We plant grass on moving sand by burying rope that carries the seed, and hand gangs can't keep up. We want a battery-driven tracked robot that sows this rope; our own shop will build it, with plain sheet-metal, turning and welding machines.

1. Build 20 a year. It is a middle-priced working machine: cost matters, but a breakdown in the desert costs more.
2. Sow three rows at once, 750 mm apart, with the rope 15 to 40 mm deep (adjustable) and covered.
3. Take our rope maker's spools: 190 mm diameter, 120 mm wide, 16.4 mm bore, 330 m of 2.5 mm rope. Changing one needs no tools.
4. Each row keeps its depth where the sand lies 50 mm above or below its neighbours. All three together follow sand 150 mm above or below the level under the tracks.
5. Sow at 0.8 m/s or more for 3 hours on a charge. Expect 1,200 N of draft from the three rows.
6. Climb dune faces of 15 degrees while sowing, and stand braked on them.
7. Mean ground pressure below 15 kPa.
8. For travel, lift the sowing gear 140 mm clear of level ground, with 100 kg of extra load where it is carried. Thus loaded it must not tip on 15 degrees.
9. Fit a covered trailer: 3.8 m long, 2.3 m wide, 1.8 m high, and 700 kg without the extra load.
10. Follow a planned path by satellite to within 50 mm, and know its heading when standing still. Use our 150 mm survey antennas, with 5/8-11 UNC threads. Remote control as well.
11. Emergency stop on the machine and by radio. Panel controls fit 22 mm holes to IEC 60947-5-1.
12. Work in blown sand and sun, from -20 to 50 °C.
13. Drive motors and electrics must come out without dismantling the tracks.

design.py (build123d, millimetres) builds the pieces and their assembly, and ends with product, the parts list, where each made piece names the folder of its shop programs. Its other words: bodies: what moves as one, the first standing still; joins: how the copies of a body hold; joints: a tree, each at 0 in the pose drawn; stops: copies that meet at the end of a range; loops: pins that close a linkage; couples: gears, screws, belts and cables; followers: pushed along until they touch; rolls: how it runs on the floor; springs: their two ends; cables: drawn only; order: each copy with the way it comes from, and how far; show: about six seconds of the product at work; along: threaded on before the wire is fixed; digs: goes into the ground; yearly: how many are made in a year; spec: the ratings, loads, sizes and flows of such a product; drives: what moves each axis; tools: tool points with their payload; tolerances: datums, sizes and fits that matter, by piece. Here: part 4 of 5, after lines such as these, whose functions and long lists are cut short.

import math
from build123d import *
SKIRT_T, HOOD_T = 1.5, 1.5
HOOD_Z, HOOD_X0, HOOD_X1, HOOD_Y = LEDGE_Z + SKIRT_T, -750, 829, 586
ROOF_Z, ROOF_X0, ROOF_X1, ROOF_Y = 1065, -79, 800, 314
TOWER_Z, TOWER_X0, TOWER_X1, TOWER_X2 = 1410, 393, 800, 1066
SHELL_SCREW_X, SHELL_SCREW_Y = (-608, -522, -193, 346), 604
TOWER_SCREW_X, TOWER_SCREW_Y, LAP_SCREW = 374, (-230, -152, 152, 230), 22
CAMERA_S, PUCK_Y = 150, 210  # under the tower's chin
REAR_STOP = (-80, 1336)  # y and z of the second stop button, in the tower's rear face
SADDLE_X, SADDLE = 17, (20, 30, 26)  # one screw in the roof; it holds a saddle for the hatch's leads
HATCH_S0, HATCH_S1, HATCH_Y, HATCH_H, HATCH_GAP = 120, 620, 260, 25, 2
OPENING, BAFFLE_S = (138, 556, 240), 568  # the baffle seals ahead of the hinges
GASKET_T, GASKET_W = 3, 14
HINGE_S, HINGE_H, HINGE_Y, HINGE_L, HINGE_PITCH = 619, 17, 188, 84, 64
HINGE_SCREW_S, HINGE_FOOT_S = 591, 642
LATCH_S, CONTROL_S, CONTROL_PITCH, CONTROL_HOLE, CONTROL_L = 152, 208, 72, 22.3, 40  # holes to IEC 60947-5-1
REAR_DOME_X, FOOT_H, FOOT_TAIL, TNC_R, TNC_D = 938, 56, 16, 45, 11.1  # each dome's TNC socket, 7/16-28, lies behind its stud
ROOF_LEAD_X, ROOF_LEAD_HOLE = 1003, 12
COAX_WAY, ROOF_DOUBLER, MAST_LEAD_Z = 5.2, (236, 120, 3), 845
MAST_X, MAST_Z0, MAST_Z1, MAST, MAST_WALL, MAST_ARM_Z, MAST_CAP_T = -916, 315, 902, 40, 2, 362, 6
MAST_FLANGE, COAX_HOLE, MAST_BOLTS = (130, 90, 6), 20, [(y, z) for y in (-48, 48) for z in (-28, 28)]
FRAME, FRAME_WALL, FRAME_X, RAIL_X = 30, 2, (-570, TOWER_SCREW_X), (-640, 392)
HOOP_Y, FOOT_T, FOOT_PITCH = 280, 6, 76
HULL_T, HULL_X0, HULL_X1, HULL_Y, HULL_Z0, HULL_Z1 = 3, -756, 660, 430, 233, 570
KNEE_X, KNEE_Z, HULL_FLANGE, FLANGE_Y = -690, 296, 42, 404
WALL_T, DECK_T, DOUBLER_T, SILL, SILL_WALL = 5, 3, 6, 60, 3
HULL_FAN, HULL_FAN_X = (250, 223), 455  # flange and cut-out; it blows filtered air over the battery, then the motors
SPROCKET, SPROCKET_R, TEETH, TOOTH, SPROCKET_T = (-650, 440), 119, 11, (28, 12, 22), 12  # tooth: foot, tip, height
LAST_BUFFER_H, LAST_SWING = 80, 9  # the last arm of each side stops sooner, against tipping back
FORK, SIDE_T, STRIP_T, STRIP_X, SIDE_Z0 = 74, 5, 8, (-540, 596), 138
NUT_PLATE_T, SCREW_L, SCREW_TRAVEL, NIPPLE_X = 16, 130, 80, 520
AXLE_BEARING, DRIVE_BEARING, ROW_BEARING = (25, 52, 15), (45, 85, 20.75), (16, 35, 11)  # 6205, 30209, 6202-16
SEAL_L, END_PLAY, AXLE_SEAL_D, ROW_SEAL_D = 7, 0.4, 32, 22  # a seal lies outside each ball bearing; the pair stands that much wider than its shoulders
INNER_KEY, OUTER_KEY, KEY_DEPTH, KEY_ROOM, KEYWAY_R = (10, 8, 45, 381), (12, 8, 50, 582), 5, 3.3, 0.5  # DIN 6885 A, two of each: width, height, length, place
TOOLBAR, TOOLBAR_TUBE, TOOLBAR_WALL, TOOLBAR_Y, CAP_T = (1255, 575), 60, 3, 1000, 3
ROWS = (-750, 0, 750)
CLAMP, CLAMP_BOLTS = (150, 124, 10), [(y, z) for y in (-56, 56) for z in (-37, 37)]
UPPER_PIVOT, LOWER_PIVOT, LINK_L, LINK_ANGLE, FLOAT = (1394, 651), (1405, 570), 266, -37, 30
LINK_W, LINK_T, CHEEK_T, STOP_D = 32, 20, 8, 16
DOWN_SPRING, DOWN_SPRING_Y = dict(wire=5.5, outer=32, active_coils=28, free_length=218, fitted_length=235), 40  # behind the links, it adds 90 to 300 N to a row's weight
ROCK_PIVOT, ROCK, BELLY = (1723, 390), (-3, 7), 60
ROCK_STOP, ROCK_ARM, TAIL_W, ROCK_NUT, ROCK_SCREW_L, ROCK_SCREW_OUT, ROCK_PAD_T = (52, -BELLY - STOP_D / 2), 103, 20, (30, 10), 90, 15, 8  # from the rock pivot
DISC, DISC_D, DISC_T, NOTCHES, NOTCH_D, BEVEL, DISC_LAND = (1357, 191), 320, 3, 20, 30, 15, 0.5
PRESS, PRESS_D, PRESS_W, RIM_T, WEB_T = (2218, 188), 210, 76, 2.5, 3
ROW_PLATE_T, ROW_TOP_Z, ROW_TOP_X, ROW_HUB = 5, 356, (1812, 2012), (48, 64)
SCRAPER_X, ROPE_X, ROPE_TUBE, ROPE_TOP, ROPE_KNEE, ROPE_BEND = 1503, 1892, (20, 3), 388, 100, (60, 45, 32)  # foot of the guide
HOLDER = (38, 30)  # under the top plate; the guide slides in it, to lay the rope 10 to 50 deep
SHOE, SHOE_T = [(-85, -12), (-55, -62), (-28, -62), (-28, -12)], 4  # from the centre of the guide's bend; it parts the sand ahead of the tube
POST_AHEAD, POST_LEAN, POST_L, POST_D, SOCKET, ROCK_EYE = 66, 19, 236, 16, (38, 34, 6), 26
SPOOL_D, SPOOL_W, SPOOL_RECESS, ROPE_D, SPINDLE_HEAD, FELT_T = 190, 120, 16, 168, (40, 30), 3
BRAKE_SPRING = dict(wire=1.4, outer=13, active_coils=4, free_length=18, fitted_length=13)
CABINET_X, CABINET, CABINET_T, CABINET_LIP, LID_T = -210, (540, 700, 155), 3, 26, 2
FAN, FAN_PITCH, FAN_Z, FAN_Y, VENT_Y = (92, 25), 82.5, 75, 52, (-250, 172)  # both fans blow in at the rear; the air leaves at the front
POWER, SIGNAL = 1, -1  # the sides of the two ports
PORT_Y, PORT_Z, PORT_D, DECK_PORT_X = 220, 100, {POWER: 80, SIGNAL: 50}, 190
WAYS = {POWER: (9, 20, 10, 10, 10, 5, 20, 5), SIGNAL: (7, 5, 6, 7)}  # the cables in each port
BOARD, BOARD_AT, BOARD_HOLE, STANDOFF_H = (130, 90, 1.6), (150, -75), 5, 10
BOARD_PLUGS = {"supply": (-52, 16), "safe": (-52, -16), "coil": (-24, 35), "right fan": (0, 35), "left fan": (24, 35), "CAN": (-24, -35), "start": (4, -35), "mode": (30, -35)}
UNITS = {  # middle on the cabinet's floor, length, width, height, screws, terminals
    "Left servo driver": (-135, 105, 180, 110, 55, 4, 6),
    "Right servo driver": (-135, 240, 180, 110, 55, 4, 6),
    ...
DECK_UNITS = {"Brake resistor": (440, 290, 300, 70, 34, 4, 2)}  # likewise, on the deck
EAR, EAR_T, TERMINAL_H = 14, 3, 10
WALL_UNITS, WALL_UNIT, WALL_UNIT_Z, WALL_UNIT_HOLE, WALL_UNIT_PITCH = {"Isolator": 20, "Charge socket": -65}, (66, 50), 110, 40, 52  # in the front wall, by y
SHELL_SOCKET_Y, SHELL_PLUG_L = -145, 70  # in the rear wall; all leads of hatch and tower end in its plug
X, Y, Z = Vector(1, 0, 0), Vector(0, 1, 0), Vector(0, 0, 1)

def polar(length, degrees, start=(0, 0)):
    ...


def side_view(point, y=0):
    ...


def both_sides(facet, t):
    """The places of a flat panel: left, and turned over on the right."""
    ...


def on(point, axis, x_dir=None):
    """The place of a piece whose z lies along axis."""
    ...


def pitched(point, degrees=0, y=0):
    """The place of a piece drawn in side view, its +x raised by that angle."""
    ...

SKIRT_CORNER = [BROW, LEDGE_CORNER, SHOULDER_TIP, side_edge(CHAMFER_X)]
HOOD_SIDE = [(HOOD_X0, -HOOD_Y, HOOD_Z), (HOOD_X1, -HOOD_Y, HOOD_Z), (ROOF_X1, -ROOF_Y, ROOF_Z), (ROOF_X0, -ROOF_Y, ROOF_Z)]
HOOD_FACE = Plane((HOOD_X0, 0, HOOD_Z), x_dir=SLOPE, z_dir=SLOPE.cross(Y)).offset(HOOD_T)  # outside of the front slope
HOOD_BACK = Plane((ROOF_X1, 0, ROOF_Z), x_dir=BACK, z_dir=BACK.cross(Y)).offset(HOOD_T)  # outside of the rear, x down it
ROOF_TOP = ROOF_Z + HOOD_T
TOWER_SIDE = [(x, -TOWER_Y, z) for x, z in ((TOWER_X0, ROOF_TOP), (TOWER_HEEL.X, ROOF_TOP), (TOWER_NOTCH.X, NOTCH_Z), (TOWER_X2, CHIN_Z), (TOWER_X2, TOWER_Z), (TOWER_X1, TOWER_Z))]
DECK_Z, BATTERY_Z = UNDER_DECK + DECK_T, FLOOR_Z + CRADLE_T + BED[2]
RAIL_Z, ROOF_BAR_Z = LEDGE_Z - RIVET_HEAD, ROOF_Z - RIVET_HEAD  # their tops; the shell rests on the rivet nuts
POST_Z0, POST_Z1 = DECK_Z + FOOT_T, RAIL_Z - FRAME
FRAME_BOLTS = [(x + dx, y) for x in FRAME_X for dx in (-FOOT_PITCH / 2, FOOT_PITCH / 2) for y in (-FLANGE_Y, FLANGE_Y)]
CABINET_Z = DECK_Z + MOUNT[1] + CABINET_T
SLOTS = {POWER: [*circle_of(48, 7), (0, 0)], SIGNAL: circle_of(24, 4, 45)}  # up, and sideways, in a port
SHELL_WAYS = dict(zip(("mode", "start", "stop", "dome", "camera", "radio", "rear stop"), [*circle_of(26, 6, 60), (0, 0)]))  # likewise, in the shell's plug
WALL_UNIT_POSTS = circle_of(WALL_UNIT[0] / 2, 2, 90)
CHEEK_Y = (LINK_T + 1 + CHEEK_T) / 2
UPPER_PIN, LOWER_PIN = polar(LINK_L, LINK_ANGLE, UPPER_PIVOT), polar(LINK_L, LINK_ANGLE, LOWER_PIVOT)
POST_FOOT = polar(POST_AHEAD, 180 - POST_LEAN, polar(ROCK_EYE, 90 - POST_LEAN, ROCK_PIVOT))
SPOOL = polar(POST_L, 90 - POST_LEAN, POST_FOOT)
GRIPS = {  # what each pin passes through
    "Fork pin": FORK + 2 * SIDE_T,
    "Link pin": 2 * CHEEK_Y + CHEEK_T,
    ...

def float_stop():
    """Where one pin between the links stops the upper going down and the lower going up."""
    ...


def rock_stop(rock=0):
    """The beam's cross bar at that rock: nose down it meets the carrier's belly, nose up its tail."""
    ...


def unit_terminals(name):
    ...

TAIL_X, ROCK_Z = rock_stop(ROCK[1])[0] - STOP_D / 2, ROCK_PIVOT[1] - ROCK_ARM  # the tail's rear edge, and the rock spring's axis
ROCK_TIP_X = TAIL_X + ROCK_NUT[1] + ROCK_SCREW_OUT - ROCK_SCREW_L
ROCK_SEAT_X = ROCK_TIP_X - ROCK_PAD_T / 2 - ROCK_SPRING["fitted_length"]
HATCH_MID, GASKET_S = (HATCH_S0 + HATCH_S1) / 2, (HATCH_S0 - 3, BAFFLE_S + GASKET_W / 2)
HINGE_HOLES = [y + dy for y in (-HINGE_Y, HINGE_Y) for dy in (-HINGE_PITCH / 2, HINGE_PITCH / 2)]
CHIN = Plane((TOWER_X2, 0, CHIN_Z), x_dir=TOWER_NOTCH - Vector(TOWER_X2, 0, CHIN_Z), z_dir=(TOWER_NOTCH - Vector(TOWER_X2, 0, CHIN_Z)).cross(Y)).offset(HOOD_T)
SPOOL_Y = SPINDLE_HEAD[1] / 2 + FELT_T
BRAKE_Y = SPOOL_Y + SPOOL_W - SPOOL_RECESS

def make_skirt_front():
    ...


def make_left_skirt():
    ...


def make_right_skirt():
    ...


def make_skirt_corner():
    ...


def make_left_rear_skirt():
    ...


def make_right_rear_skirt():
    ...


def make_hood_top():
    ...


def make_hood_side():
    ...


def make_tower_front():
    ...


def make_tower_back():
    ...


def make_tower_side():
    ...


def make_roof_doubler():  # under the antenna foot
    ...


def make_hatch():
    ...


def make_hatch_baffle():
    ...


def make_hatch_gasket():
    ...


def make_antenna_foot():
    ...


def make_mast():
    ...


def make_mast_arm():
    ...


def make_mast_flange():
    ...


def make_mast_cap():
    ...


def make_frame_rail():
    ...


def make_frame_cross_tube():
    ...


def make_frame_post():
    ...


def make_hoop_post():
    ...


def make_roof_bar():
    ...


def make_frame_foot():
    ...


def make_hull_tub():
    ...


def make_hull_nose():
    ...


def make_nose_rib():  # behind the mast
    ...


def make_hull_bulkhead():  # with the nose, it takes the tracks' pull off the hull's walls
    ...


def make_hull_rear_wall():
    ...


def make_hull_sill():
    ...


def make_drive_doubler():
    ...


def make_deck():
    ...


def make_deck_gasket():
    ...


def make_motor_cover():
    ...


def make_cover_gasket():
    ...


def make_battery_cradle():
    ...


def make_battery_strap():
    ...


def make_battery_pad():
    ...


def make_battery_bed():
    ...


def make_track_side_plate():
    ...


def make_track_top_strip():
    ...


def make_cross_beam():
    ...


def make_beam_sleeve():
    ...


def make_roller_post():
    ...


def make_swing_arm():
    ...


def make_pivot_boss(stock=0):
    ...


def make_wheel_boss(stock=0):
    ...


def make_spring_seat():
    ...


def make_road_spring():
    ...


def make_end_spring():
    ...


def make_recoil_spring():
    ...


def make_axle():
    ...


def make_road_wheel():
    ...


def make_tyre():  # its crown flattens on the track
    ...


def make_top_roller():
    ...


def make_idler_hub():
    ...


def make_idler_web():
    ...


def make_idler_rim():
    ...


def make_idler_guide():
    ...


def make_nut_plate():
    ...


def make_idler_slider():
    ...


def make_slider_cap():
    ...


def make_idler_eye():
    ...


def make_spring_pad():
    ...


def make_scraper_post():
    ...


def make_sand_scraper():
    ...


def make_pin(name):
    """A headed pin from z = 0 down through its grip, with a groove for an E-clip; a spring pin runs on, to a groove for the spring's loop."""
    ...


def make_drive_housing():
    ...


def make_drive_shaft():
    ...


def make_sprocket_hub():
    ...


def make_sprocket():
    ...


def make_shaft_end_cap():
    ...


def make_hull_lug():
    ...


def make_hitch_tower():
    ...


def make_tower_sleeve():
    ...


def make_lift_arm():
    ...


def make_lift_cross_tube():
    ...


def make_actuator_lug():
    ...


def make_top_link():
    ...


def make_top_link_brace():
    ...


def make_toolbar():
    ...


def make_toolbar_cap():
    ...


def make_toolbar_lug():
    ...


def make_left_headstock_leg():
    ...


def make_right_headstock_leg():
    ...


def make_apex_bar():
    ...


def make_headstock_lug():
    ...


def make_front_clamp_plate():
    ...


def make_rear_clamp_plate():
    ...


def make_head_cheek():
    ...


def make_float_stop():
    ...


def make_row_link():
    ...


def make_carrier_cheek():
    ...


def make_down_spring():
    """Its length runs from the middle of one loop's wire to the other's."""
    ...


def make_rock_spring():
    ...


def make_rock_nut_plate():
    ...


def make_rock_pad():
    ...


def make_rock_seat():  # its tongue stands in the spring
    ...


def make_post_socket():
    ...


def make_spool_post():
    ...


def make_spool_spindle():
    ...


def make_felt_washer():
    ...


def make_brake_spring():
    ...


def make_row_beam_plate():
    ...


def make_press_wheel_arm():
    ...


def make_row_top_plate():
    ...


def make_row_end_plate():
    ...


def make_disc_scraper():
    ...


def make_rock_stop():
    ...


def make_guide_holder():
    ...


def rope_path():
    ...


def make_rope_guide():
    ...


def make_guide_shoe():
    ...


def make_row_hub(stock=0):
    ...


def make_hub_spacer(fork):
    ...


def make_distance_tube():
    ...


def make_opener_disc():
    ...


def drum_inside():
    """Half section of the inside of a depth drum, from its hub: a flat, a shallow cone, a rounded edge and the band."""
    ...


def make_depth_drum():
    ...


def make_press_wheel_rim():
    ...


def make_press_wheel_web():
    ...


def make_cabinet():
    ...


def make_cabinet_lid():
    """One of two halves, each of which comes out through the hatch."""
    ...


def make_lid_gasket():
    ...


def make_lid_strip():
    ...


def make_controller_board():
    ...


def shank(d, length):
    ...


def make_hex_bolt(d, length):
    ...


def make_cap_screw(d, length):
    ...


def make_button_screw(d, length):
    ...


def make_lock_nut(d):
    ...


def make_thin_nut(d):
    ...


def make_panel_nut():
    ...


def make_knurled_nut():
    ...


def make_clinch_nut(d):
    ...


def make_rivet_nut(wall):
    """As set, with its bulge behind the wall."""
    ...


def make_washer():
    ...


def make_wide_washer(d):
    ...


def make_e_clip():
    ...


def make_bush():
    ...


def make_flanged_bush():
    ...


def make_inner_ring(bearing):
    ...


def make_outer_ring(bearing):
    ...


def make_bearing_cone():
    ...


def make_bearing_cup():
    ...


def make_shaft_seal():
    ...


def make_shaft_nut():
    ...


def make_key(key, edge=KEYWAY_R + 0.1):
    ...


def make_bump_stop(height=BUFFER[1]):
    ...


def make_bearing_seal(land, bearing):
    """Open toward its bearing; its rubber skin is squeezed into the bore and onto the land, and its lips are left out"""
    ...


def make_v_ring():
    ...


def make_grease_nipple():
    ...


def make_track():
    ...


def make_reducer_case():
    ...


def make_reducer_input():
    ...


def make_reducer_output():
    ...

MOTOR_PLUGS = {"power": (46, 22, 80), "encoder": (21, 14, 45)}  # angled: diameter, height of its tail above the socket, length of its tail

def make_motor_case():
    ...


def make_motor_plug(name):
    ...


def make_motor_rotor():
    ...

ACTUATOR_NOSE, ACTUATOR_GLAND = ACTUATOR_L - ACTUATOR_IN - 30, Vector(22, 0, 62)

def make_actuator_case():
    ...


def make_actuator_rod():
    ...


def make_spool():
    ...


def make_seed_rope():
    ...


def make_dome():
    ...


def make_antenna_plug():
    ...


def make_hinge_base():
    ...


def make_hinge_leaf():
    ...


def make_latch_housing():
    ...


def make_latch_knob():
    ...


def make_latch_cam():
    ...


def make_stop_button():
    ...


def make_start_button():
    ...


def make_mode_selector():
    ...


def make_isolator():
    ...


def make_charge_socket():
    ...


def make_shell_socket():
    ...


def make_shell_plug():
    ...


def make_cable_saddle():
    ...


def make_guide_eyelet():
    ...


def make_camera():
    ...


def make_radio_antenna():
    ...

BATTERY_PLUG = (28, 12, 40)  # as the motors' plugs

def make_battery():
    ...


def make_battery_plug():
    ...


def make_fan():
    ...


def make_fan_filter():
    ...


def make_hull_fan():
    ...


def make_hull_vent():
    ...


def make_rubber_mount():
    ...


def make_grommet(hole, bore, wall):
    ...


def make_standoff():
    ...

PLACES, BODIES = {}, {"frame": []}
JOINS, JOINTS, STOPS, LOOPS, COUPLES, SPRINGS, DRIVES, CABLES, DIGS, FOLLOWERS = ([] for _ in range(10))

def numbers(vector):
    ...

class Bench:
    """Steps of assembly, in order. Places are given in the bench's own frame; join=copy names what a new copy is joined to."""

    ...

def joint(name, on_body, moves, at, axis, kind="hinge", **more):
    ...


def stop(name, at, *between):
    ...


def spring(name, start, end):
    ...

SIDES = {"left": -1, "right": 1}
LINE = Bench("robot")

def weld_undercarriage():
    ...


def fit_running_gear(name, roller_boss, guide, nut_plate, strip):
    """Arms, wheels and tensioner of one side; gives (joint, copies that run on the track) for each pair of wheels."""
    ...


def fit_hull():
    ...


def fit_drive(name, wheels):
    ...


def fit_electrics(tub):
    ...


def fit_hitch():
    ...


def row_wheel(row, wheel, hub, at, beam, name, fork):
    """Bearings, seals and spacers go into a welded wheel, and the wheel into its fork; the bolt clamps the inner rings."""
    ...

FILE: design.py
def fit_row(number, y):
    name, base = f"row {number}", Pos(0, y, 0)
    upper, lower, carrier, beam, spool = (f"{name} {part}" for part in ("upper link", "float", "carrier", "beam", "spool"))
    row, back = Bench(name, "toolbar", base), TOOLBAR[0] + TOOLBAR_TUBE / 2

    clamp = row.put("Rear clamp plate", Pos(back + CLAMP[2] / 2, 0, TOOLBAR[1]))
    cheeks = row.put("Head cheek", [Pos(0, side * CHEEK_Y, 0) for side in (-1, 1)], X, weld=clamp)
    post = row.put("Float stop", on(side_view(float_stop(), -GRIPS["Link pin"] / 2), Y), Y, weld=cheeks)
    links = []
    for body, pivot, pin in ((upper, UPPER_PIVOT, "Link pin"), (lower, LOWER_PIVOT, "Spring pin")):
        bar = Bench(body, body, base * pitched(pivot, LINK_ANGLE))
        links.append(bar.put("Row link", Location()))
        bar.put("Bush", [on((s, -LINK_T / 2, 0), Y) for s in (0, LINK_L)], Y, 25, press=links[-1])
        row.fit(bar, side_view(polar(1, LINK_ANGLE)), 110)
        row.pin(pin, pivot)
        joint(body, "toolbar", body, side_view(pivot, y), -Y, **({"range": [0, FLOAT]} if body == lower else {}))
    stop(lower, 0, links[0], post)
    stop(lower, FLOAT, links[1], post)

    holder, lean = Bench(carrier, carrier, base), side_view(polar(1, 90 - POST_LEAN))
    boss = holder.put("Hitch boss", on(side_view(ROCK_PIVOT), Y))
    cheeks = [holder.put("Carrier cheek", Pos(0, side * CHEEK_Y, 0), Y * side, weld=boss) for side in (-1, 1)]
    holder.put("Post socket", on(side_view(POST_FOOT), lean), lean, weld=cheeks)
    holder.put("Rock nut plate", Pos(TAIL_X + ROCK_NUT[1] / 2, 0, ROCK_Z), X, weld=cheeks)
    holder.bushes(boss, ROCK_PIVOT)
    row.fit(holder, X, 120)
    for pin, at in (("Spring pin", UPPER_PIN), ("Link pin", LOWER_PIN)):
        row.pin(pin, at, body=carrier)
    front, rear = side_view(LOWER_PIVOT, DOWN_SPRING_Y), side_view(UPPER_PIN, DOWN_SPRING_Y)
    way = (rear - front).normalized()
    front, rear = ((front + rear + way * end * DOWN_SPRING["fitted_length"]) / 2 for end in (-1, 1))
    spring(row.put("Down spring", on(front, way), Y), ("toolbar", row.point(front)), (carrier, row.point(rear)))
    joint(carrier, lower, carrier, side_view(LOWER_PIN, y), -Y)
    LOOPS.append({"between": [upper, carrier], "at": numbers(side_view(UPPER_PIN, y)), "axis": [0, 1, 0]})

    frame, offset = Bench(beam, beam, base), (FORK + ROW_PLATE_T) / 2
    near = frame.put("Row beam plate", Pos(0, -offset, 0))
    bar = frame.put("Rock stop", on(side_view(rock_stop(), -FORK / 2), Y), Y, weld=near)
    seat = frame.put("Rock seat", Pos(ROCK_SEAT_X, 0, ROCK_Z), Y, weld=near)
    scraper = frame.put("Disc scraper", Pos(SCRAPER_X, 0, 250), Y, weld=near)
    end = frame.put("Row end plate", Pos(ROW_TOP_X[1] - ROW_PLATE_T / 2, 0, ROW_TOP_Z), Y, weld=near)
    top = frame.put("Row top plate", Pos(ROPE_X, 0, ROW_TOP_Z - ROW_PLATE_T / 2), Y, weld=[near, end])
    far = frame.put("Row beam plate", Pos(0, offset, 0), Y, weld=[bar, seat, scraper, end, top])
    for side, cheek in ((-1, near), (1, far)):
        frame.put("Press wheel arm", Pos(0, side * (offset + ROW_PLATE_T), 0), Y * side, weld=cheek)
    frame.put("Guide holder", on((ROPE_X, 0, ROW_TOP_Z - ROW_PLATE_T), -Z, -Y), -Z, 100, weld=top)
    guide = Bench(f"{name} guide", beam, base)
    tube = guide.put("Rope guide", Pos(ROPE_X, 0, ROPE_TOP))
    DIGS.extend([tube, guide.put("Guide shoe", on((ROPE_X + ROPE_BEND[1], SHOE_T / 2, ROPE_KNEE), -Y), -X - Z, weld=tube)])
    frame.fit(guide, -Z, 150)
    frame.put("Guide eyelet", Pos(ROPE_X, 0, ROPE_TOP), glue=tube)
    frame.screws("Hex bolt M8x12, thread lock", [(ROPE_X - ROPE_TUBE[0] / 2 - 12, 0, ROW_TOP_Z - ROW_PLATE_T - HOLDER[1] / 2 - 2)], -X)
    row.fit(frame, [X * 25, Z * -130])
    row.pin("Fork pin", ROCK_PIVOT, body=beam)
    rocker = row.put("Rock spring", on((ROCK_SEAT_X, 0, ROCK_Z), X), [X * 16, Z * -80], body=carrier)  # it goes in free, and the screw compresses it
    row.put("Rock pad", on((ROCK_TIP_X + ROCK_PAD_T / 2, 0, ROCK_Z), -X), [X * 10, Z * -80], body=carrier)
    setter = Bench(f"{name} rock screw", carrier, base)  # it sets the press wheel's load, and its nut locks it
    setter.put("Hex bolt M12x90", on((ROCK_TIP_X + ROCK_SCREW_L, 0, ROCK_Z), X))
    setter.put("Thin nut M12", on((TAIL_X + ROCK_NUT[1], 0, ROCK_Z), X), -X, 85)
    row.fit(setter, [X * 77, Z * -80])
    spring(rocker, (beam, (ROCK_SEAT_X, y, ROCK_Z)), (carrier, (ROCK_TIP_X - ROCK_PAD_T / 2, y, ROCK_Z)))
    joint(beam, carrier, beam, side_view(ROCK_PIVOT, y), Y, range=list(ROCK))
    for at in ROCK:
        stop(beam, at, bar, cheeks[0])

    opener = Bench(f"{name} disc", f"{name} disc", base)
    hub = opener.put("Row hub", on(side_view(DISC), Y))
    blade = opener.put("Opener disc", on(side_view(DISC, -DISC_T / 2), Y), Y, weld=hub)
    DIGS.append(blade)
    for side in (-1, 1):
        opener.put("Depth drum", on(side_view(DISC, side * (DISC_T / 2 + drum_inside()[-1][1])), Y * -side), Y * side, weld=[hub, blade])
    row_wheel(row, opener, hub, DISC, beam, "Disc", FORK)
    press = Bench(f"{name} press wheel", f"{name} press wheel", base)
    hub = press.put("Row hub", on(side_view(PRESS), Y))
    web = press.put("Press wheel web", on(side_view(PRESS, -WEB_T / 2), Y), Y, weld=hub)
    press.put("Press wheel rim", on(side_view(PRESS), Y), Y, 80, weld=web)
    row_wheel(row, press, hub, PRESS, beam, "Press wheel", FORK + 2 * ROW_PLATE_T)

    stand, axis = Bench(f"{name} spool stand", carrier, base), on(side_view(SPOOL), -Y, lean)
    rod = stand.put("Spool post", on(side_view(POST_FOOT) + lean * SOCKET[2], lean))
    stand.put("Spool spindle", axis, lean, weld=rod)
    stand.put("Spool stud, thread lock", axis * Pos(0, 0, BRAKE_Y + 35), -Y)
    felt = stand.put("Felt washer", axis * Pos(0, 0, SPINDLE_HEAD[1] / 2), -Y, 150)
    reel = Bench(spool, spool, base)
    bobbin = reel.put("Spool", axis * Pos(0, 0, SPOOL_Y))
    reel.put("Seed rope", axis * Pos(0, 0, SPOOL_Y), "wound", linked=bobbin)
    stand.fit(reel, -Y, 150)
    stand.put("Wide washer M8", axis * Pos(0, 0, BRAKE_Y), -Y)
    stand.put("Brake spring", axis * Pos(0, 0, BRAKE_Y + 2), -Y)
    stand.put("Knurled nut", axis * Pos(0, 0, BRAKE_Y + 2 + BRAKE_SPRING["fitted_length"]), -Y)
    row.fit(stand, lean)
    row.screws("Hex bolt M8x12, thread lock", [side_view(POST_FOOT, POST_D / 2 + 12) + lean * (SOCKET[1] / 2 + 2)], Y, body=carrier)
    joint(spool, carrier, spool, side_view(SPOOL, y - SPOOL_Y - SPOOL_W / 2), -Y, holds_by=[felt, bobbin])

    LINE.fit(row, X, 300)
    LINE.put("Front clamp plate", Pos(back - TOOLBAR_TUBE - CLAMP[2] / 2, y, TOOLBAR[1]), -Z, 140, "toolbar")
    LINE.screws("Hex bolt M10x80, thread lock", [(back + CLAMP[2], y + dy, TOOLBAR[1] + dz) for dy, dz in CLAMP_BOLTS], X, 90, "toolbar")


def fit_shell():
    frame, middle = Bench("shell frame"), RAIL_Z - FRAME / 2
    rail = frame.put("Frame rail", on((RAIL_X[0], -SHELL_SCREW_Y, middle), X, Z))
    tubes = frame.put("Frame cross tube", [on((x, FRAME / 2 - SHELL_SCREW_Y, middle), Y) for x in FRAME_X], Y, weld=rail)
    far_rail = frame.put("Frame rail", on((RAIL_X[0], SHELL_SCREW_Y, middle), X, Z), Y, weld=tubes)
    for x, tube in zip(FRAME_X, tubes):
        for y in (-FLANGE_Y, FLANGE_Y):
            frame.put("Frame foot", Pos(x, y, DECK_Z + FOOT_T / 2), -Z, weld=frame.put("Frame post", Pos(x, y, POST_Z0), -Z, weld=tube))
    hoop = frame.put("Hoop post", [Pos(FRAME_X[1], y, RAIL_Z) for y in (-HOOP_Y, HOOP_Y)], weld=tubes[1])
    roof_bar = frame.put("Roof bar", on((FRAME_X[1], -HOOP_Y - FRAME / 2 - 5, ROOF_BAR_Z - FRAME / 2), Y, Z), weld=hoop)
    for side, tube in ((-1, rail), (1, far_rail)):
        frame.rivet_nuts([(x, side * SHELL_SCREW_Y, RAIL_Z) for x in SHELL_SCREW_X], tube)
    frame.rivet_nuts([(TOWER_SCREW_X, y, ROOF_BAR_Z) for y in TOWER_SCREW_Y], roof_bar)
    LINE.fit(frame, Z, 450)
    LINE.screws("Hex bolt M6x20, thread lock", [(*p, POST_Z0) for p in FRAME_BOLTS], Z)

    shell = Bench("shell")
    front = shell.put("Skirt front", Location())
    skirts, rears = [], []
    for (name, side), corner in zip(SIDES.items(), both_sides(SKIRT_CORNER, SKIRT_T)):
        skirts.append(shell.put(f"{name.capitalize()} skirt", Location(), Vector(1, side, 0), weld=front))
        shell.put("Skirt corner", corner, Vector(-1, side, 1), weld=[front, skirts[-1]])
        rears.append(shell.put(f"{name.capitalize()} rear skirt", Location(), X, weld=skirts[-1]))
    top = shell.put("Hood top", Location(), weld=[front, *rears])
    for skirt, place in zip(skirts, both_sides(HOOD_SIDE, HOOD_T)):
        shell.put("Hood side", place, weld=[top, skirt])
    shell.put("Clinch nut M6", [HOOD_BACK.location * on((LAP_SCREW, y, -HOOD_T), -Z) for y in TOWER_SCREW_Y], -HOOD_BACK.z_dir, 20, press=top)
    shell.put("Cable saddle", Pos(SADDLE_X, 0, ROOF_Z), -Z)
    shell.screws("Button screw M5x8, thread lock", [(SADDLE_X, 0, ROOF_TOP)], Z)

    face, up = HOOD_FACE.location, HOOD_FACE.z_dir
    shell.put("Hatch gasket", face * Pos(sum(GASKET_S) / 2, 0, GASKET_T / 2), up, glue=top)
    hatch = Bench("hatch", "hatch", face)
    hatch.put("Hatch baffle", Pos(BAFFLE_S, 0, 0), -Z, weld=hatch.put("Hatch", Pos(HATCH_MID, 0, 0)))
    hinges = [hatch.unit([("Hinge base", "frame"), ("Hinge leaf", "hatch")], Pos(HINGE_S, y, HINGE_H), -Z) for y in (-HINGE_Y, HINGE_Y)]
    hatch.screws("Button screw M5x8, thread lock", [(HINGE_SCREW_S, y, HATCH_H) for y in HINGE_HOLES], Z)
    for piece, k in (("Stop button", -1), ("Start button", 0), ("Mode selector", 1)):
        hatch.put(piece, Pos(CONTROL_S, k * CONTROL_PITCH, HATCH_H))
    hatch.unit([("Latch housing", "hatch"), ("Latch knob", "latch")], Pos(LATCH_S, 0, HATCH_H))
    hatch.screws("Panel nut", [(s, k * CONTROL_PITCH, HATCH_H - HOOD_T) for s, k in ((CONTROL_S, -1), (CONTROL_S, 0), (CONTROL_S, 1), (LATCH_S, 0))], -Z, 60)
    shell.fit(hatch, up, 80)
    shell.screws("Button screw M5x8, thread lock", [HOOD_FACE.from_local_coords((HINGE_FOOT_S, y, -HOOD_T)) for y in HINGE_HOLES], -up)
    cam = shell.put("Latch cam", face * Pos(LATCH_S, 0, -HOOD_T - 1.5), -up, body="latch")
    shell.screws("Button screw M5x8, thread lock", [HOOD_FACE.from_local_coords((LATCH_S, 0, -HOOD_T - 3))], -up, body="latch")
    joint("hatch", "frame", "hatch", HOOD_FACE.from_local_coords((HINGE_S, 0, HINGE_H)), Y, range=[0, 95], after={"latch": 90}, holds_by=hinges[0])
    joint("latch", "hatch", "latch", HOOD_FACE.from_local_coords((LATCH_S, 0, HATCH_H)), up, range=[0, 90], holds_by=[cam, top])
    LINE.put("Shell plug", PLACES["Shell socket"][0] * Pos(0, 0, 20), [X * 20, Z * 100])  # while the shell hangs above it
    LINE.fit(shell, Z, 620)
    LINE.screws("Button screw M6x16, thread lock", [(x, side * SHELL_SCREW_Y, HOOD_Z) for x in SHELL_SCREW_X for side in (-1, 1)], Z)

    tower = Bench("tower")
    skin = tower.put("Tower front", Location())
    tower.put("Roof doubler", Pos(REAR_DOME_X, 0, TOWER_Z - ROOF_DOUBLER[2] / 2), -Z, 170, weld=skin)
    chin = tower.put("Tower back", Location(), X - Z, weld=skin)
    for side, place in zip((-1, 1), both_sides(TOWER_SIDE, HOOD_T)):
        tower.put("Tower side", place, Y * side, weld=[skin, chin])
    tower.put("Roof grommet", Pos(ROOF_LEAD_X, 0, TOWER_Z), snap=skin)
    tower.put("Antenna foot", Pos(REAR_DOME_X, 0, TOWER_Z + HOOD_T))
    tower.put("Thin nut M16, thread lock", on((REAR_DOME_X, 0, TOWER_Z - ROOF_DOUBLER[2]), -Z), [Z * -100, X * -220, Z * -280])
    for piece, y in (("Camera", 0), ("Radio antenna", PUCK_Y)):
        tower.put(piece, CHIN.location * Pos(CAMERA_S, y, 0), CHIN.z_dir)
        tower.put("Thin nut M16, thread lock", CHIN.location * on((CAMERA_S, y, -HOOD_T), -Z), [CHIN.z_dir * -40, X * -200, Z * -230])
    tower.put("Stop button", on((TOWER_X2 + HOOD_T, *REAR_STOP), X), X)
    tower.put("Panel nut", on((TOWER_X2, *REAR_STOP), -X), [X * -300, Z * -310])
    LINE.fit(tower, Z + X * 0.1)
    LINE.screws("Button screw M6x16, thread lock", [(TOWER_SCREW_X, y, ROOF_TOP + HOOD_T) for y in TOWER_SCREW_Y], Z, 20)
    LINE.screws("Button screw M6x12, thread lock", [HOOD_BACK.from_local_coords((LAP_SCREW, y, HOOD_T)) for y in TOWER_SCREW_Y], HOOD_BACK.z_dir)
    for place in (Pos(MAST_X, 0, MAST_Z1 + MAST_CAP_T), Pos(REAR_DOME_X, 0, TOWER_Z + HOOD_T + FOOT_H)):
        LINE.put("Antenna dome", place)
        LINE.put("Antenna plug", place * Pos(TNC_R, 0, 0), -Z, 15)


def put_together():
    seats = weld_undercarriage()
    wheels = {name: fit_running_gear(name, *seats[name]) for name in SIDES}
    tub = fit_hull()
    for name in SIDES:
        fit_drive(name, wheels[name])
    fit_electrics(tub)
    fit_hitch()
    for number, y in enumerate(ROWS, 1):
        fit_row(number, y)
    fit_shell()


def copies(name, piece):
    return [place * piece for place in PLACES[name]]


put_together()


# ======== Cables
BEND = 3.6  # radius of a cable's bends, in diameters
RED, BLACK_WIRE, ORANGE, GREY_WIRE, VIOLET = "#c8202a rubber", "black rubber", "#e07020 rubber", "grey rubber", "#6a3fa0 rubber"
LOOM_Z = 505  # just over the battery
CABINET_FLOOR = Vector(CABINET_X, 0, CABINET_Z)


def cable(d, finish, corners, body="frame", riding=0, rest="frame"):
    """Straight runs with a bend at each corner. The first so many points ride on that body."""
    corners = [Vector(corner) for corner in corners]
    ways = [(b - a).normalized() for a, b in zip(corners, corners[1:])]
    points = [(corners[0], ways[0])]
    for corner, before, after in zip(corners[1:], ways, ways[1:]):
        reach = BEND * d * math.tan(math.radians(before.get_angle(after) / 2))
        points += [(corner - before * reach, before), (corner + after * reach, after)]
    points.append((corners[-1], ways[-1]))
    CABLES.append({"d": d, "finish": finish, "through": [[body if k < riding else rest, numbers(p), numbers(way)] for k, (p, way) in enumerate(points)]})


def terminal(unit, k):
    if unit == "Controller board":
        return CABINET_FLOOR + Vector(*BOARD_AT, STANDOFF_H + BOARD[2]) + Vector(BOARD_PLUGS[k])
    if unit == "Fan":
        return CABINET_FLOOR + Vector((CABINET[0] - FAN[1]) / 2, k * (FAN_Y - 30), FAN_Z + FAN[0] / 2)
    x, y, _, _, height, _, _ = (UNITS | DECK_UNITS)[unit]
    return (CABINET_FLOOR if unit in UNITS else Z * DECK_Z) + Vector(x, y, height + TERMINAL_H) + Vector(unit_terminals(unit)[k])


def at_level(point, z):
    return Vector(point.X, point.Y, z)


def into_cabinet(port, way, end, level):
    """From just inside the cabinet, in line with its way in an entry, to a terminal."""
    up, sideways = SLOTS[port][way]
    mouth = CABINET_FLOOR + Vector(CABINET[0] / 2 - (22 if port == POWER else 75), port * PORT_Y + sideways, PORT_Z + up)
    return [mouth, at_level(end, CABINET_Z + level), end]


def from_hull(port, way, z, end, level):
    """From a height in the hull up through the deck's entry, and on into the cabinet."""
    inside, riser = into_cabinet(port, way, end, level), Vector(DECK_PORT_X, port * PORT_Y) + Vector(SLOTS[port][way])
    return [at_level(riser, z), at_level(riser, inside[0].Z), *inside]


def shell_way(name, along):
    """A lead's place in the shell's plug, so far behind the cabinet's wall."""
    up, sideways = SHELL_WAYS[name]
    return CABINET_FLOOR + Vector(CABINET[0] / 2 + along, SHELL_SOCKET_Y + sideways, WALL_UNIT_Z + up)


def to_shell_plug(name, x, z):
    """From a place under the shell down to the plug."""
    end = shell_way(name, SHELL_PLUG_L)
    return [(x, end.Y, z), (x, end.Y, end.Z), end]


LEFT, RIGHT, COMPUTER, RELAY, STRIP, CONTROLLER = "Left servo driver", "Right servo driver", "Navigation computer", "Safety relay", "Terminal strip", "Controller board"
JUMPERS = [  # from, to, diameter, colour, height above the cabinet's floor
    (("Contactor", 0), (LEFT, 5), 8, RED, 108),
    (("Contactor", 0), (RIGHT, 5), 8, RED, 104),
    (("Minus busbar", 0), (LEFT, 4), 8, BLACK_WIRE, 108),
    (("Minus busbar", 1), (RIGHT, 4), 8, BLACK_WIRE, 96),
    ((RIGHT, 5), ("Brake chopper", 1), 6, RED, 92),
    ((RIGHT, 4), ("Brake chopper", 0), 6, BLACK_WIRE, 92),
    (("Main fuse", 0), ("Charge fuse", 0), 6, RED, 66),
    (("Contactor", 3), ("Precharge resistor", 1), 3, RED, 84),
    (("Precharge resistor", 0), ("Contactor", 0), 3, RED, 84),
    (("Contactor", 3), ("Converter", 2), 5, RED, 92),
    (("Minus busbar", 2), ("Converter", 1), 5, BLACK_WIRE, 72),
    (("Converter", 0), (STRIP, 7), 9, GREY_WIRE, 140),
    ((STRIP, 0), (COMPUTER, 6), 5, GREY_WIRE, 84),
    ((STRIP, 1), ("RTK receiver", 3), 5, GREY_WIRE, 80),
    ((STRIP, 2), ("Radio", 2), 5, GREY_WIRE, 92),
    ((STRIP, 3), (RELAY, 2), 5, GREY_WIRE, 104),
    ((STRIP, 4), ("Actuator driver", 0), 8, GREY_WIRE, 84),
    ((STRIP, 5), (CONTROLLER, "supply"), 5, GREY_WIRE, 72),
    ((RELAY, 1), (LEFT, 0), 5, GREY_WIRE, 104),
    ((RELAY, 1), (RIGHT, 0), 5, GREY_WIRE, 104),
    ((RELAY, 4), (CONTROLLER, "safe"), 5, GREY_WIRE, 104),
    ((RELAY, 1), ("Actuator driver", 3), 5, GREY_WIRE, 124),
    (("Radio", 3), (RELAY, 0), 5, GREY_WIRE, 104),
    (("Contactor", 2), (RELAY, 6), 4, GREY_WIRE, 116),
    ((CONTROLLER, "coil"), ("Contactor", 1), 4, GREY_WIRE, 104),
    ((CONTROLLER, "left fan"), ("Fan", -1), 4, GREY_WIRE, 140),
    ((CONTROLLER, "right fan"), ("Fan", 1), 4, GREY_WIRE, 140),
    ((COMPUTER, 5), ("Actuator driver", 1), 5, VIOLET, 84),
    (("Actuator driver", 2), (CONTROLLER, "CAN"), 5, VIOLET, 68),
    ((COMPUTER, 4), (LEFT, 1), 5, VIOLET, 96),
    ((LEFT, 1), (RIGHT, 1), 5, VIOLET, 84),
    (("RTK receiver", 2), (COMPUTER, 3), 5, VIOLET, 84),
    (("Radio", 1), (COMPUTER, 2), 5, VIOLET, 92),
]
SHELL_JUMPERS = [  # from the shell's socket; the start button has two contacts, of which one resets the relay
    ("stop", (RELAY, 3), GREY_WIRE, 108),
    ("rear stop", (RELAY, 3), GREY_WIRE, 116),
    ("start", (RELAY, 5), GREY_WIRE, 124),
    ("start", (CONTROLLER, "start"), GREY_WIRE, 80),
    ("mode", (CONTROLLER, "mode"), GREY_WIRE, 100),
    ("dome", ("RTK receiver", 1), BLACK_WIRE, 104),
    ("camera", (COMPUTER, 0), GREY_WIRE, 100),
    ("radio", ("Radio", 0), BLACK_WIRE, 120),
]


def wire_cabinet():
    for start, end, d, finish, level in JUMPERS:
        a, b = terminal(*start), terminal(*end)
        cable(d, finish, [a, at_level(a, CABINET_Z + level), at_level(b, CABINET_Z + level), b])
    for unit, k, d, finish, x, end, level in (
            ("Isolator", 0, 10, RED, 20, terminal("Main fuse", 0), 80),
            ("Isolator", 1, 10, RED, 50, terminal("Contactor", 3), 140),
            ("Charge socket", 0, 6, BLACK_WIRE, 110, terminal("Minus busbar", 2), 84),
            ("Charge socket", 1, 6, RED, 200, terminal("Charge fuse", 1), 148)):
        start = (PLACES[unit][0] * Pos(*WALL_UNIT_POSTS[k], -WALL_UNIT[1] - TERMINAL_H)).position
        run = [at_level(p, CABINET_Z + level) for p in (start + X * 85, Vector(CABINET_X + x, start.Y), end)]
        cable(d, finish, [start, start + X * 20, *run, end])
    for name, unit, finish, level in SHELL_JUMPERS:
        end = terminal(*unit)
        cable(5, finish, [shell_way(name, -WALL_UNIT[1]), shell_way(name, -WALL_UNIT[1] - 25), at_level(end, CABINET_Z + level), end])


def wire_battery():
    _, height, tail = BATTERY_PLUG
    for plug, (finish, port, way, end, level) in zip(PLACES["Battery plug"], (
            (RED, POWER, 3, terminal("Main fuse", 1), 80),
            (BLACK_WIRE, POWER, 4, terminal("Minus busbar", 3), 76),
            (VIOLET, SIGNAL, 2, terminal(COMPUTER, 1), 92))):
        start = plug.position + Vector(tail, 0, height)
        run = from_hull(port, way, start.Z, end, level)
        cable(WAYS[port][way], finish, [start, start + X * 100, run[0] - X * 150, *run])


def wire_deck():
    """The brake resistor, its thermal switch and the hull's fan have a twin lead each."""
    start, inside = terminal("Brake resistor", 0), into_cabinet(POWER, 2, terminal("Brake chopper", 2), 100)
    cable(WAYS[POWER][2], ORANGE, [start, at_level(start, inside[0].Z), inside[0] + X * 210 + Y * 25, inside[0] + X * 80, *inside])
    start, inside = terminal("Brake resistor", 1), into_cabinet(POWER, 7, terminal(RELAY, 0), 132)
    cable(WAYS[POWER][7], GREY_WIRE, [start, at_level(start, inside[0].Z), inside[0] + X * 300, *inside])
    start, inside = Vector(HULL_FAN_X - HULL_FAN[1] / 2, HULL_FAN[1] / 2, DECK_Z + 8), into_cabinet(POWER, 5, terminal(STRIP, 6), 100)
    cable(WAYS[POWER][5], GREY_WIRE, [start, at_level(start, inside[0].Z), inside[0] + X * 80, *inside])


def wire_motors():
    """Power runs along the right of the hull, encoder leads along the left."""
    for k, plug, finish, port, way, end, level in (
            (0, "power", ORANGE, POWER, 6, terminal(LEFT, 3), 143),
            (0, "encoder", GREY_WIRE, SIGNAL, 3, terminal(LEFT, 2), 110),
            (1, "power", ORANGE, POWER, 1, terminal(RIGHT, 3), 143),
            (1, "encoder", GREY_WIRE, SIGNAL, 0, terminal(RIGHT, 2), 100)):
        _, height, tail = MOTOR_PLUGS[plug]
        start = PLACES[f"Motor {plug} plug"][k].position + Vector(tail, 0, height)
        run = from_hull(port, way, LOOM_Z - 25, end, level)
        z = start.Z if plug == "power" else LOOM_Z + 10
        cable(WAYS[port][way], finish, [start, (-500, start.Y, start.Z), (-200, run[0].Y, z), (-20, run[0].Y, z), (70, run[0].Y, run[0].Z), *run])


def wire_actuator():
    gland, clear = ((PLACES["Actuator case"][0] * Pos(ACTUATOR_GLAND - X * s)).position for s in (0, 50))
    mouth, *inside = into_cabinet(POWER, 0, terminal("Actuator driver", 4), 100)
    slack = [(600, 0, clear.Z), (520, mouth.Y, 900), (520, mouth.Y, mouth.Z)]
    cable(WAYS[POWER][0], BLACK_WIRE, [gland, clear, *slack, mouth, (mouth.X - 90, PORT_Y - 50, inside[0].Z), *inside], "actuator", 1)


def wire_sensors():
    """Antenna leads go through grommets into mast and tower; their plugs are crimped on after threading."""
    front, rear = (place.position - Z * 14 for place in PLACES["Antenna plug"])
    run, middle = from_hull(SIGNAL, 1, LOOM_Z, terminal("RTK receiver", 0), 88), SPROCKET[0]
    mast = [at_level(front, MAST_LEAD_Z), (MAST_X - 5, 0, MAST_LEAD_Z), (MAST_X - 5, 0, MAST_ARM_Z)]
    cable(5, BLACK_WIRE, [front, *mast, (middle, 0, MAST_ARM_Z), (middle, 0, LOOM_Z + 15), (-480, 0, LOOM_Z + 15), (-200, run[0].Y, LOOM_Z), *run])
    roof = [rear - Z * 10, (ROOF_LEAD_X, 0, TOWER_Z + 13), (ROOF_LEAD_X, 0, 1330)]
    cable(5, BLACK_WIRE, [rear, *roof, (700, -PORT_Y, 1230), *to_shell_plug("dome", 640, 1100)])
    for piece, finish, way, x in (("Camera", GREY_WIRE, "camera", 620), ("Radio antenna", BLACK_WIRE, "radio", 600)):
        tail, clear = ((PLACES[piece][0] * Pos(0, 0, -s)).position for s in (14, 60))
        cable(5, finish, [tail, clear, (x + 60, -PORT_Y, 1200), *to_shell_plug(way, x, 1100)])
    tail = (PLACES["Stop button"][1] * Pos(0, 0, -CONTROL_L)).position  # the one in the tower
    cable(5, GREY_WIRE, [tail, tail - X * 50, (720, -PORT_Y, 1240), *to_shell_plug("rear stop", 660, 1100)])


def wire_hatch():
    """The controls' leads run under the hatch to its hinges, hang there in a loop, and go on through the saddle under the roof."""
    for k, way in ((-1, "stop"), (0, "start"), (1, "mode")):
        y, loom = k * CONTROL_PITCH, k * 8 - 120
        drop = [(CONTROL_S, y, HATCH_H - CONTROL_L), (CONTROL_S, y, -40), (CONTROL_S + 70, y, -40)]
        loop = [(s, loom, z) for s, z in ((390, 8), (510, 8), (510, -45), (400, -45), (400, -95), (600, -95))]
        saddle = [(SADDLE_X + dx, k * 6, ROOF_Z - SADDLE[2] + 7) for dx in (-40, 60)]
        cable(5, GREY_WIRE, [*map(HOOD_FACE.from_local_coords, drop + loop), *saddle, *to_shell_plug(way, 200 + 10 * k, 900)], "hatch", 8)


def thread_ropes():
    """The seed rope leaves the rear of each spool, and runs down through its guide."""
    for number, y in enumerate(ROWS, 1):
        guide = Vector(ROPE_X, y, ROPE_TOP)
        start = side_view(polar(ROPE_D / 2, 12, SPOOL), y - SPOOL_Y - SPOOL_W / 2)
        cable(2.5, "white fabric", [start, guide + Z * 60, guide], f"row {number} carrier", 1, f"row {number} beam")
        CABLES[-1]["through"] += [[f"row {number} beam", numbers(guide + edge @ 1), numbers(edge % 1)] for edge in rope_path().edges()]


for job in (wire_cabinet, wire_battery, wire_deck, wire_motors, wire_actuator, wire_sensors, wire_hatch, thread_ropes):
    job()

if __name__ == "__main__":
    assembly = Compound(children=[
        *copies("Skirt front", make_skirt_front()),  # Skirt front
        *copies("Left skirt", make_left_skirt()),  # Left skirt
        *copies("Right skirt", make_right_skirt()),  # Right skirt
        *copies("Skirt corner", make_skirt_corner()),  # Skirt corner
        *copies("Left rear skirt", make_left_rear_skirt()),  # Left rear skirt
        *copies("Right rear skirt", make_right_rear_skirt()),  # Right rear skirt
        *copies("Hood top", make_hood_top()),  # Hood top
        *copies("Hood side", make_hood_side()),  # Hood side
        *copies("Tower front", make_tower_front()),  # Tower front
        *copies("Tower back", make_tower_back()),  # Tower back
        *copies("Tower side", make_tower_side()),  # Tower side
        *copies("Hatch", make_hatch()),  # Hatch
        *copies("Hatch baffle", make_hatch_baffle()),  # Hatch baffle
        *copies("Roof doubler", make_roof_doubler()),  # Roof doubler
        *copies("Hatch gasket", make_hatch_gasket()),  # Hatch gasket
        *copies("Antenna foot", make_antenna_foot()),  # Antenna foot
        *copies("Mast", make_mast()),  # Mast
        *copies("Mast arm", make_mast_arm()),  # Mast arm
        *copies("Mast flange", make_mast_flange()),  # Mast flange
        *copies("Mast cap", make_mast_cap()),  # Mast cap
        *copies("Frame rail", make_frame_rail()),  # Frame rail
        *copies("Frame cross tube", make_frame_cross_tube()),  # Frame cross tube
        *copies("Frame post", make_frame_post()),  # Frame post
        *copies("Hoop post", make_hoop_post()),  # Hoop post
        *copies("Roof bar", make_roof_bar()),  # Roof bar
        *copies("Frame foot", make_frame_foot()),  # Frame foot
        *copies("Hull tub", make_hull_tub()),  # Hull tub
        *copies("Hull nose", make_hull_nose()),  # Hull nose
        *copies("Nose rib", make_nose_rib()),  # Nose rib
        *copies("Hull bulkhead", make_hull_bulkhead()),  # Hull bulkhead
        *copies("Hull rear wall", make_hull_rear_wall()),  # Hull rear wall
        *copies("Hull sill", make_hull_sill()),  # Hull sill
        *copies("Drive doubler", make_drive_doubler()),  # Drive doubler
        *copies("Battery cradle", make_battery_cradle()),  # Battery cradle
        *copies("Hull lug", make_hull_lug()),  # Hull lug
        *copies("Hitch tower", make_hitch_tower()),  # Hitch tower
        *copies("Tower sleeve", make_tower_sleeve()),  # Tower sleeve
        *copies("Battery strap", make_battery_strap()),  # Battery strap
        *copies("Battery pad", make_battery_pad()),  # Battery pad
        *copies("Battery bed", make_battery_bed()),  # Battery bed
        *copies("Deck", make_deck()),  # Deck
        *copies("Deck gasket", make_deck_gasket()),  # Deck gasket
        *copies("Motor cover", make_motor_cover()),  # Motor cover
        *copies("Cover gasket", make_cover_gasket()),  # Cover gasket
        *copies("Cabinet", make_cabinet()),  # Cabinet
        *copies("Cabinet lid", make_cabinet_lid()),  # Cabinet lid
        *copies("Lid gasket", make_lid_gasket()),  # Lid gasket
        *copies("Lid strip", make_lid_strip()),  # Lid strip
        *copies("Track side plate", make_track_side_plate()),  # Track side plate
        *copies("Track top strip", make_track_top_strip()),  # Track top strip
        *copies("Cross beam", make_cross_beam()),  # Cross beam
        *copies("Beam sleeve", make_beam_sleeve()),  # Beam sleeve
        *copies("Roller post", make_roller_post()),  # Roller post
        *copies("Swing arm", make_swing_arm()),  # Swing arm
        *copies("Pivot boss", make_pivot_boss()),  # Pivot boss
        *copies("Wheel boss", make_wheel_boss()),  # Wheel boss
        *copies("Spring seat", make_spring_seat()),  # Spring seat
        *copies("Idler guide", make_idler_guide()),  # Idler guide
        *copies("Nut plate", make_nut_plate()),  # Nut plate
        *copies("Idler slider", make_idler_slider()),  # Idler slider
        *copies("Slider cap", make_slider_cap()),  # Slider cap
        *copies("Idler eye", make_idler_eye()),  # Idler eye
        *copies("Scraper post", make_scraper_post()),  # Scraper post
        *copies("Drive housing", make_drive_housing()),  # Drive housing
        *copies("Road spring", make_road_spring()),  # Road spring
        *copies("End spring", make_end_spring()),  # End spring
        *copies("Recoil spring", make_recoil_spring()),  # Recoil spring
        *copies("Down spring", make_down_spring()),  # Down spring
        *copies("Rock spring", make_rock_spring()),  # Rock spring
        *copies("Brake spring", make_brake_spring()),  # Brake spring
        *copies("Axle", make_axle()),  # Axle
        *copies("Sprocket hub", make_sprocket_hub()),  # Sprocket hub
        *copies("Drive shaft", make_drive_shaft()),  # Drive shaft
        *copies("Sprocket", make_sprocket()),  # Sprocket
        *copies("Shaft end cap", make_shaft_end_cap()),  # Shaft end cap
        *copies("Spring pad", make_spring_pad()),  # Spring pad
        *copies("Tyre", make_tyre()),  # Tyre
        *copies("Road wheel", make_road_wheel()),  # Road wheel
        *copies("Top roller", make_top_roller()),  # Top roller
        *copies("Idler hub", make_idler_hub()),  # Idler hub
        *copies("Idler web", make_idler_web()),  # Idler web
        *copies("Idler rim", make_idler_rim()),  # Idler rim
        *copies("Sand scraper", make_sand_scraper()),  # Sand scraper

        *copies("Fork pin", make_pin("Fork pin")),  # Fork pin
        *copies("Link pin", make_pin("Link pin")),  # Link pin
        *copies("Spring pin", make_pin("Spring pin")),  # Spring pin
        *copies("Hitch pin", make_pin("Hitch pin")),  # Hitch pin
        *copies("Actuator pin", make_pin("Actuator pin")),  # Actuator pin
        *copies("Tower pin", make_pin("Tower pin")),  # Tower pin
        *copies("Top pivot pin", make_pin("Top pivot pin")),  # Top pivot pin
        *copies("Headstock pin", make_pin("Headstock pin")),  # Headstock pin
        *copies("Lift arm", make_lift_arm()),  # Lift arm
        *copies("Lift cross tube", make_lift_cross_tube()),  # Lift cross tube
        *copies("Actuator lug", make_actuator_lug()),  # Actuator lug
        *copies("Top link", make_top_link()),  # Top link
        *copies("Top link brace", make_top_link_brace()),  # Top link brace
        *copies("Toolbar", make_toolbar()),  # Toolbar
        *copies("Toolbar cap", make_toolbar_cap()),  # Toolbar cap
        *copies("Toolbar lug", make_toolbar_lug()),  # Toolbar lug
        *copies("Left headstock leg", make_left_headstock_leg()),  # Left headstock leg
        *copies("Right headstock leg", make_right_headstock_leg()),  # Right headstock leg
        *copies("Apex bar", make_apex_bar()),  # Apex bar
        *copies("Headstock lug", make_headstock_lug()),  # Headstock lug
        *copies("Hitch boss", make_pivot_boss()),  # Hitch boss
        *copies("Front clamp plate", make_front_clamp_plate()),  # Front clamp plate
        *copies("Rear clamp plate", make_rear_clamp_plate()),  # Rear clamp plate
        *copies("Head cheek", make_head_cheek()),  # Head cheek
        *copies("Float stop", make_float_stop()),  # Float stop
        *copies("Row link", make_row_link()),  # Row link
        *copies("Carrier cheek", make_carrier_cheek()),  # Carrier cheek
        *copies("Post socket", make_post_socket()),  # Post socket
        *copies("Spool post", make_spool_post()),  # Spool post
        *copies("Spool spindle", make_spool_spindle()),  # Spool spindle
        *copies("Row beam plate", make_row_beam_plate()),  # Row beam plate
        *copies("Press wheel arm", make_press_wheel_arm()),  # Press wheel arm
        *copies("Row top plate", make_row_top_plate()),  # Row top plate
        *copies("Row end plate", make_row_end_plate()),  # Row end plate
        *copies("Disc scraper", make_disc_scraper()),  # Disc scraper
        *copies("Rock stop", make_rock_stop()),  # Rock stop
        *copies("Rock seat", make_rock_seat()),  # Rock seat
        *copies("Rock nut plate", make_rock_nut_plate()),  # Rock nut plate
        *copies("Rock pad", make_rock_pad()),  # Rock pad
        *copies("Guide holder", make_guide_holder()),  # Guide holder
        *copies("Row hub", make_row_hub()),  # Row hub
        *copies("Press wheel web", make_press_wheel_web()),  # Press wheel web
        *copies("Press wheel rim", make_press_wheel_rim()),  # Press wheel rim
        *copies("Depth drum", make_depth_drum()),  # Depth drum
        *copies("Opener disc", make_opener_disc()),  # Opener disc
        *copies("Disc spacer", make_hub_spacer(FORK)),  # Disc spacer
        *copies("Press wheel spacer", make_hub_spacer(FORK + 2 * ROW_PLATE_T)),  # Press wheel spacer
        *copies("Distance tube", make_distance_tube()),  # Distance tube
        *copies("Rope guide", make_rope_guide()),  # Rope guide
        *copies("Guide shoe", make_guide_shoe()),  # Guide shoe
        *copies("Felt washer", make_felt_washer()),  # Felt washer
        *copies("Controller board", make_controller_board()),  # Controller board
        *copies("Hex bolt M6x20, thread lock", make_hex_bolt(6, 20)),  # Hex bolt M6x20, thread lock
        *copies("Hex bolt M8x12, thread lock", make_hex_bolt(8, 12)),  # Hex bolt M8x12, thread lock
        *copies("Hex bolt M8x20", make_hex_bolt(8, 20)),  # Hex bolt M8x20
        *copies("Hex bolt M8x20, thread lock", make_hex_bolt(8, 20)),  # Hex bolt M8x20, thread lock
        *copies("Hex bolt M10x25, thread lock", make_hex_bolt(10, 25)),  # Hex bolt M10x25, thread lock
        *copies("Hex bolt M10x80, thread lock", make_hex_bolt(10, 80)),  # Hex bolt M10x80, thread lock
        *copies("Hex bolt M12x25, thread lock", make_hex_bolt(12, 25)),  # Hex bolt M12x25, thread lock
        *copies("Hex bolt M12x30, thread lock", make_hex_bolt(12, 30)),  # Hex bolt M12x30, thread lock
        *copies("Hex bolt M12x75", make_hex_bolt(12, 75)),  # Hex bolt M12x75
        *copies("Hex bolt M12x90", make_hex_bolt(12, ROCK_SCREW_L)),  # Hex bolt M12x90
        *copies("Disc bolt", make_hex_bolt(16, 110)),  # Disc bolt
        *copies("Press wheel bolt", make_hex_bolt(16, 120)),  # Press wheel bolt
        *copies("Cap screw M3x6", make_cap_screw(3, 6)),  # Cap screw M3x6
        *copies("Cap screw M4x10, thread lock", make_cap_screw(4, 10)),  # Cap screw M4x10, thread lock
        *copies("Cap screw M8x25, thread lock", make_cap_screw(8, 25)),  # Cap screw M8x25, thread lock
        *copies("Button screw M4x20", make_button_screw(4, 20)),  # Button screw M4x20
        *copies("Button screw M4x14", make_button_screw(4, 14)),  # Button screw M4x14
        *copies("Button screw M5x8, thread lock", make_button_screw(5, 8)),  # Button screw M5x8, thread lock
        *copies("Button screw M5x10, thread lock", make_button_screw(5, 10)),  # Button screw M5x10, thread lock
        *copies("Button screw M6x12, thread lock", make_button_screw(6, 12)),  # Button screw M6x12, thread lock
        *copies("Button screw M6x16, thread lock", make_button_screw(6, 16)),  # Button screw M6x16, thread lock
        *copies("Button screw M8x10, thread lock", make_button_screw(8, 10)),  # Button screw M8x10, thread lock
        *copies("Lock nut M8", make_lock_nut(8)),  # Lock nut M8
        *copies("Lock nut M12", make_lock_nut(12)),  # Lock nut M12
        *copies("Lock nut M16", make_lock_nut(16)),  # Lock nut M16
        *copies("Spool stud, thread lock", shank(8, 50)),  # Spool stud, thread lock
        *copies("Tension screw", make_hex_bolt(16, SCREW_L)),  # Tension screw
        *copies("Thin nut M12", make_thin_nut(12)),  # Thin nut M12
        *copies("Thin nut M16", make_thin_nut(16)),  # Thin nut M16
        *copies("Thin nut M16, thread lock", make_thin_nut(16)),  # Thin nut M16, thread lock
        *copies("Knurled nut", make_knurled_nut()),  # Knurled nut
        *copies("Clinch nut M4", make_clinch_nut(4)),  # Clinch nut M4
        *copies("Clinch nut M5", make_clinch_nut(5)),  # Clinch nut M5
        *copies("Clinch nut M6", make_clinch_nut(6)),  # Clinch nut M6
        *copies("Rivet nut M6", make_rivet_nut(FRAME_WALL)),  # Rivet nut M6
        *copies("Sill rivet nut M6", make_rivet_nut(SILL_WALL)),  # Sill rivet nut M6
        *copies("Washer M12", make_washer()),  # Washer M12
        *copies("Wide washer M8", make_wide_washer(8)),  # Wide washer M8
        *copies("Wide washer M10", make_wide_washer(10)),  # Wide washer M10
        *copies("E-clip", make_e_clip()),  # E-clip
        *copies("Panel nut", make_panel_nut()),  # Panel nut
        *copies("Standoff", make_standoff()),  # Standoff
        *copies("Bush", make_bush()),  # Bush
        *copies("Flanged bush", make_flanged_bush()),  # Flanged bush
        *copies("Axle bearing inner ring", make_inner_ring(AXLE_BEARING)),  # Axle bearing inner ring
        *copies("Axle bearing outer ring", make_outer_ring(AXLE_BEARING)),  # Axle bearing outer ring
        *copies("Wheel bearing inner ring", make_inner_ring(ROW_BEARING)),  # Wheel bearing inner ring
        *copies("Wheel bearing outer ring", make_outer_ring(ROW_BEARING)),  # Wheel bearing outer ring
        *copies("Drive bearing cone", make_bearing_cone()),  # Drive bearing cone
        *copies("Drive bearing cup", make_bearing_cup()),  # Drive bearing cup
        *copies("Shaft seal", make_shaft_seal()),  # Shaft seal
        *copies("Axle seal", make_bearing_seal(AXLE_SEAL_D, AXLE_BEARING)),  # Axle seal
        *copies("Wheel seal", make_bearing_seal(ROW_SEAL_D, ROW_BEARING)),  # Wheel seal
        *copies("V-ring", make_v_ring()),  # V-ring
        *copies("Grease nipple", make_grease_nipple()),  # Grease nipple
        *copies("Shaft nut, thread lock", make_shaft_nut()),  # Shaft nut, thread lock
        *copies("Reducer key", make_key(INNER_KEY)),  # Reducer key
        *copies("Sprocket key", make_key(OUTER_KEY)),  # Sprocket key
        *copies("Bump stop", make_bump_stop()),  # Bump stop
        *copies("Tall bump stop", make_bump_stop(LAST_BUFFER_H)),  # Tall bump stop
        *copies("Track", make_track()),  # Track
        *copies("Reducer case", make_reducer_case()),  # Reducer case
        *copies("Reducer input", make_reducer_input()),  # Reducer input
        *copies("Reducer output", make_reducer_output()),  # Reducer output
        *copies("Motor case", make_motor_case()),  # Motor case
        *copies("Motor rotor", make_motor_rotor()),  # Motor rotor
        *copies("Motor power plug", make_motor_plug("power")),  # Motor power plug
        *copies("Motor encoder plug", make_motor_plug("encoder")),  # Motor encoder plug
        *copies("Actuator case", make_actuator_case()),  # Actuator case
        *copies("Actuator rod", make_actuator_rod()),  # Actuator rod
        *copies("Spool", make_spool()),  # Spool
        *copies("Seed rope", make_seed_rope()),  # Seed rope
        *copies("Antenna dome", make_dome()),  # Antenna dome
        *copies("Antenna plug", make_antenna_plug()),  # Antenna plug
        *copies("Hinge base", make_hinge_base()),  # Hinge base
        *copies("Hinge leaf", make_hinge_leaf()),  # Hinge leaf
        *copies("Latch housing", make_latch_housing()),  # Latch housing
        *copies("Latch knob", make_latch_knob()),  # Latch knob
        *copies("Latch cam", make_latch_cam()),  # Latch cam
        *copies("Stop button", make_stop_button()),  # Stop button
        *copies("Start button", make_start_button()),  # Start button
        *copies("Mode selector", make_mode_selector()),  # Mode selector
        *copies("Isolator", make_isolator()),  # Isolator
        *copies("Charge socket", make_charge_socket()),  # Charge socket
        *copies("Shell socket", make_shell_socket()),  # Shell socket
        *copies("Shell plug", make_shell_plug()),  # Shell plug
        *copies("Guide eyelet", make_guide_eyelet()),  # Guide eyelet
        *copies("Coax grommet", make_grommet(COAX_HOLE, COAX_WAY, HULL_T)),  # Coax grommet
        *copies("Mast grommet", make_grommet(COAX_HOLE, COAX_WAY, MAST_WALL)),  # Mast grommet
        *copies("Roof grommet", make_grommet(ROOF_LEAD_HOLE, COAX_WAY, HOOD_T)),  # Roof grommet
        *copies("Cable saddle", make_cable_saddle()),  # Cable saddle
        *copies("Camera", make_camera()),  # Camera
        *copies("Radio antenna", make_radio_antenna()),  # Radio antenna
        *copies("Battery", make_battery()),  # Battery
        *copies("Battery plug", make_battery_plug()),  # Battery plug
        *copies("Fan", make_fan()),  # Fan
        *copies("Fan filter", make_fan_filter()),  # Fan filter
        *copies("Hull fan", make_hull_fan()),  # Hull fan
        *copies("Hull vent", make_hull_vent()),  # Hull vent
        *copies("Rubber mount", make_rubber_mount()),  # Rubber mount
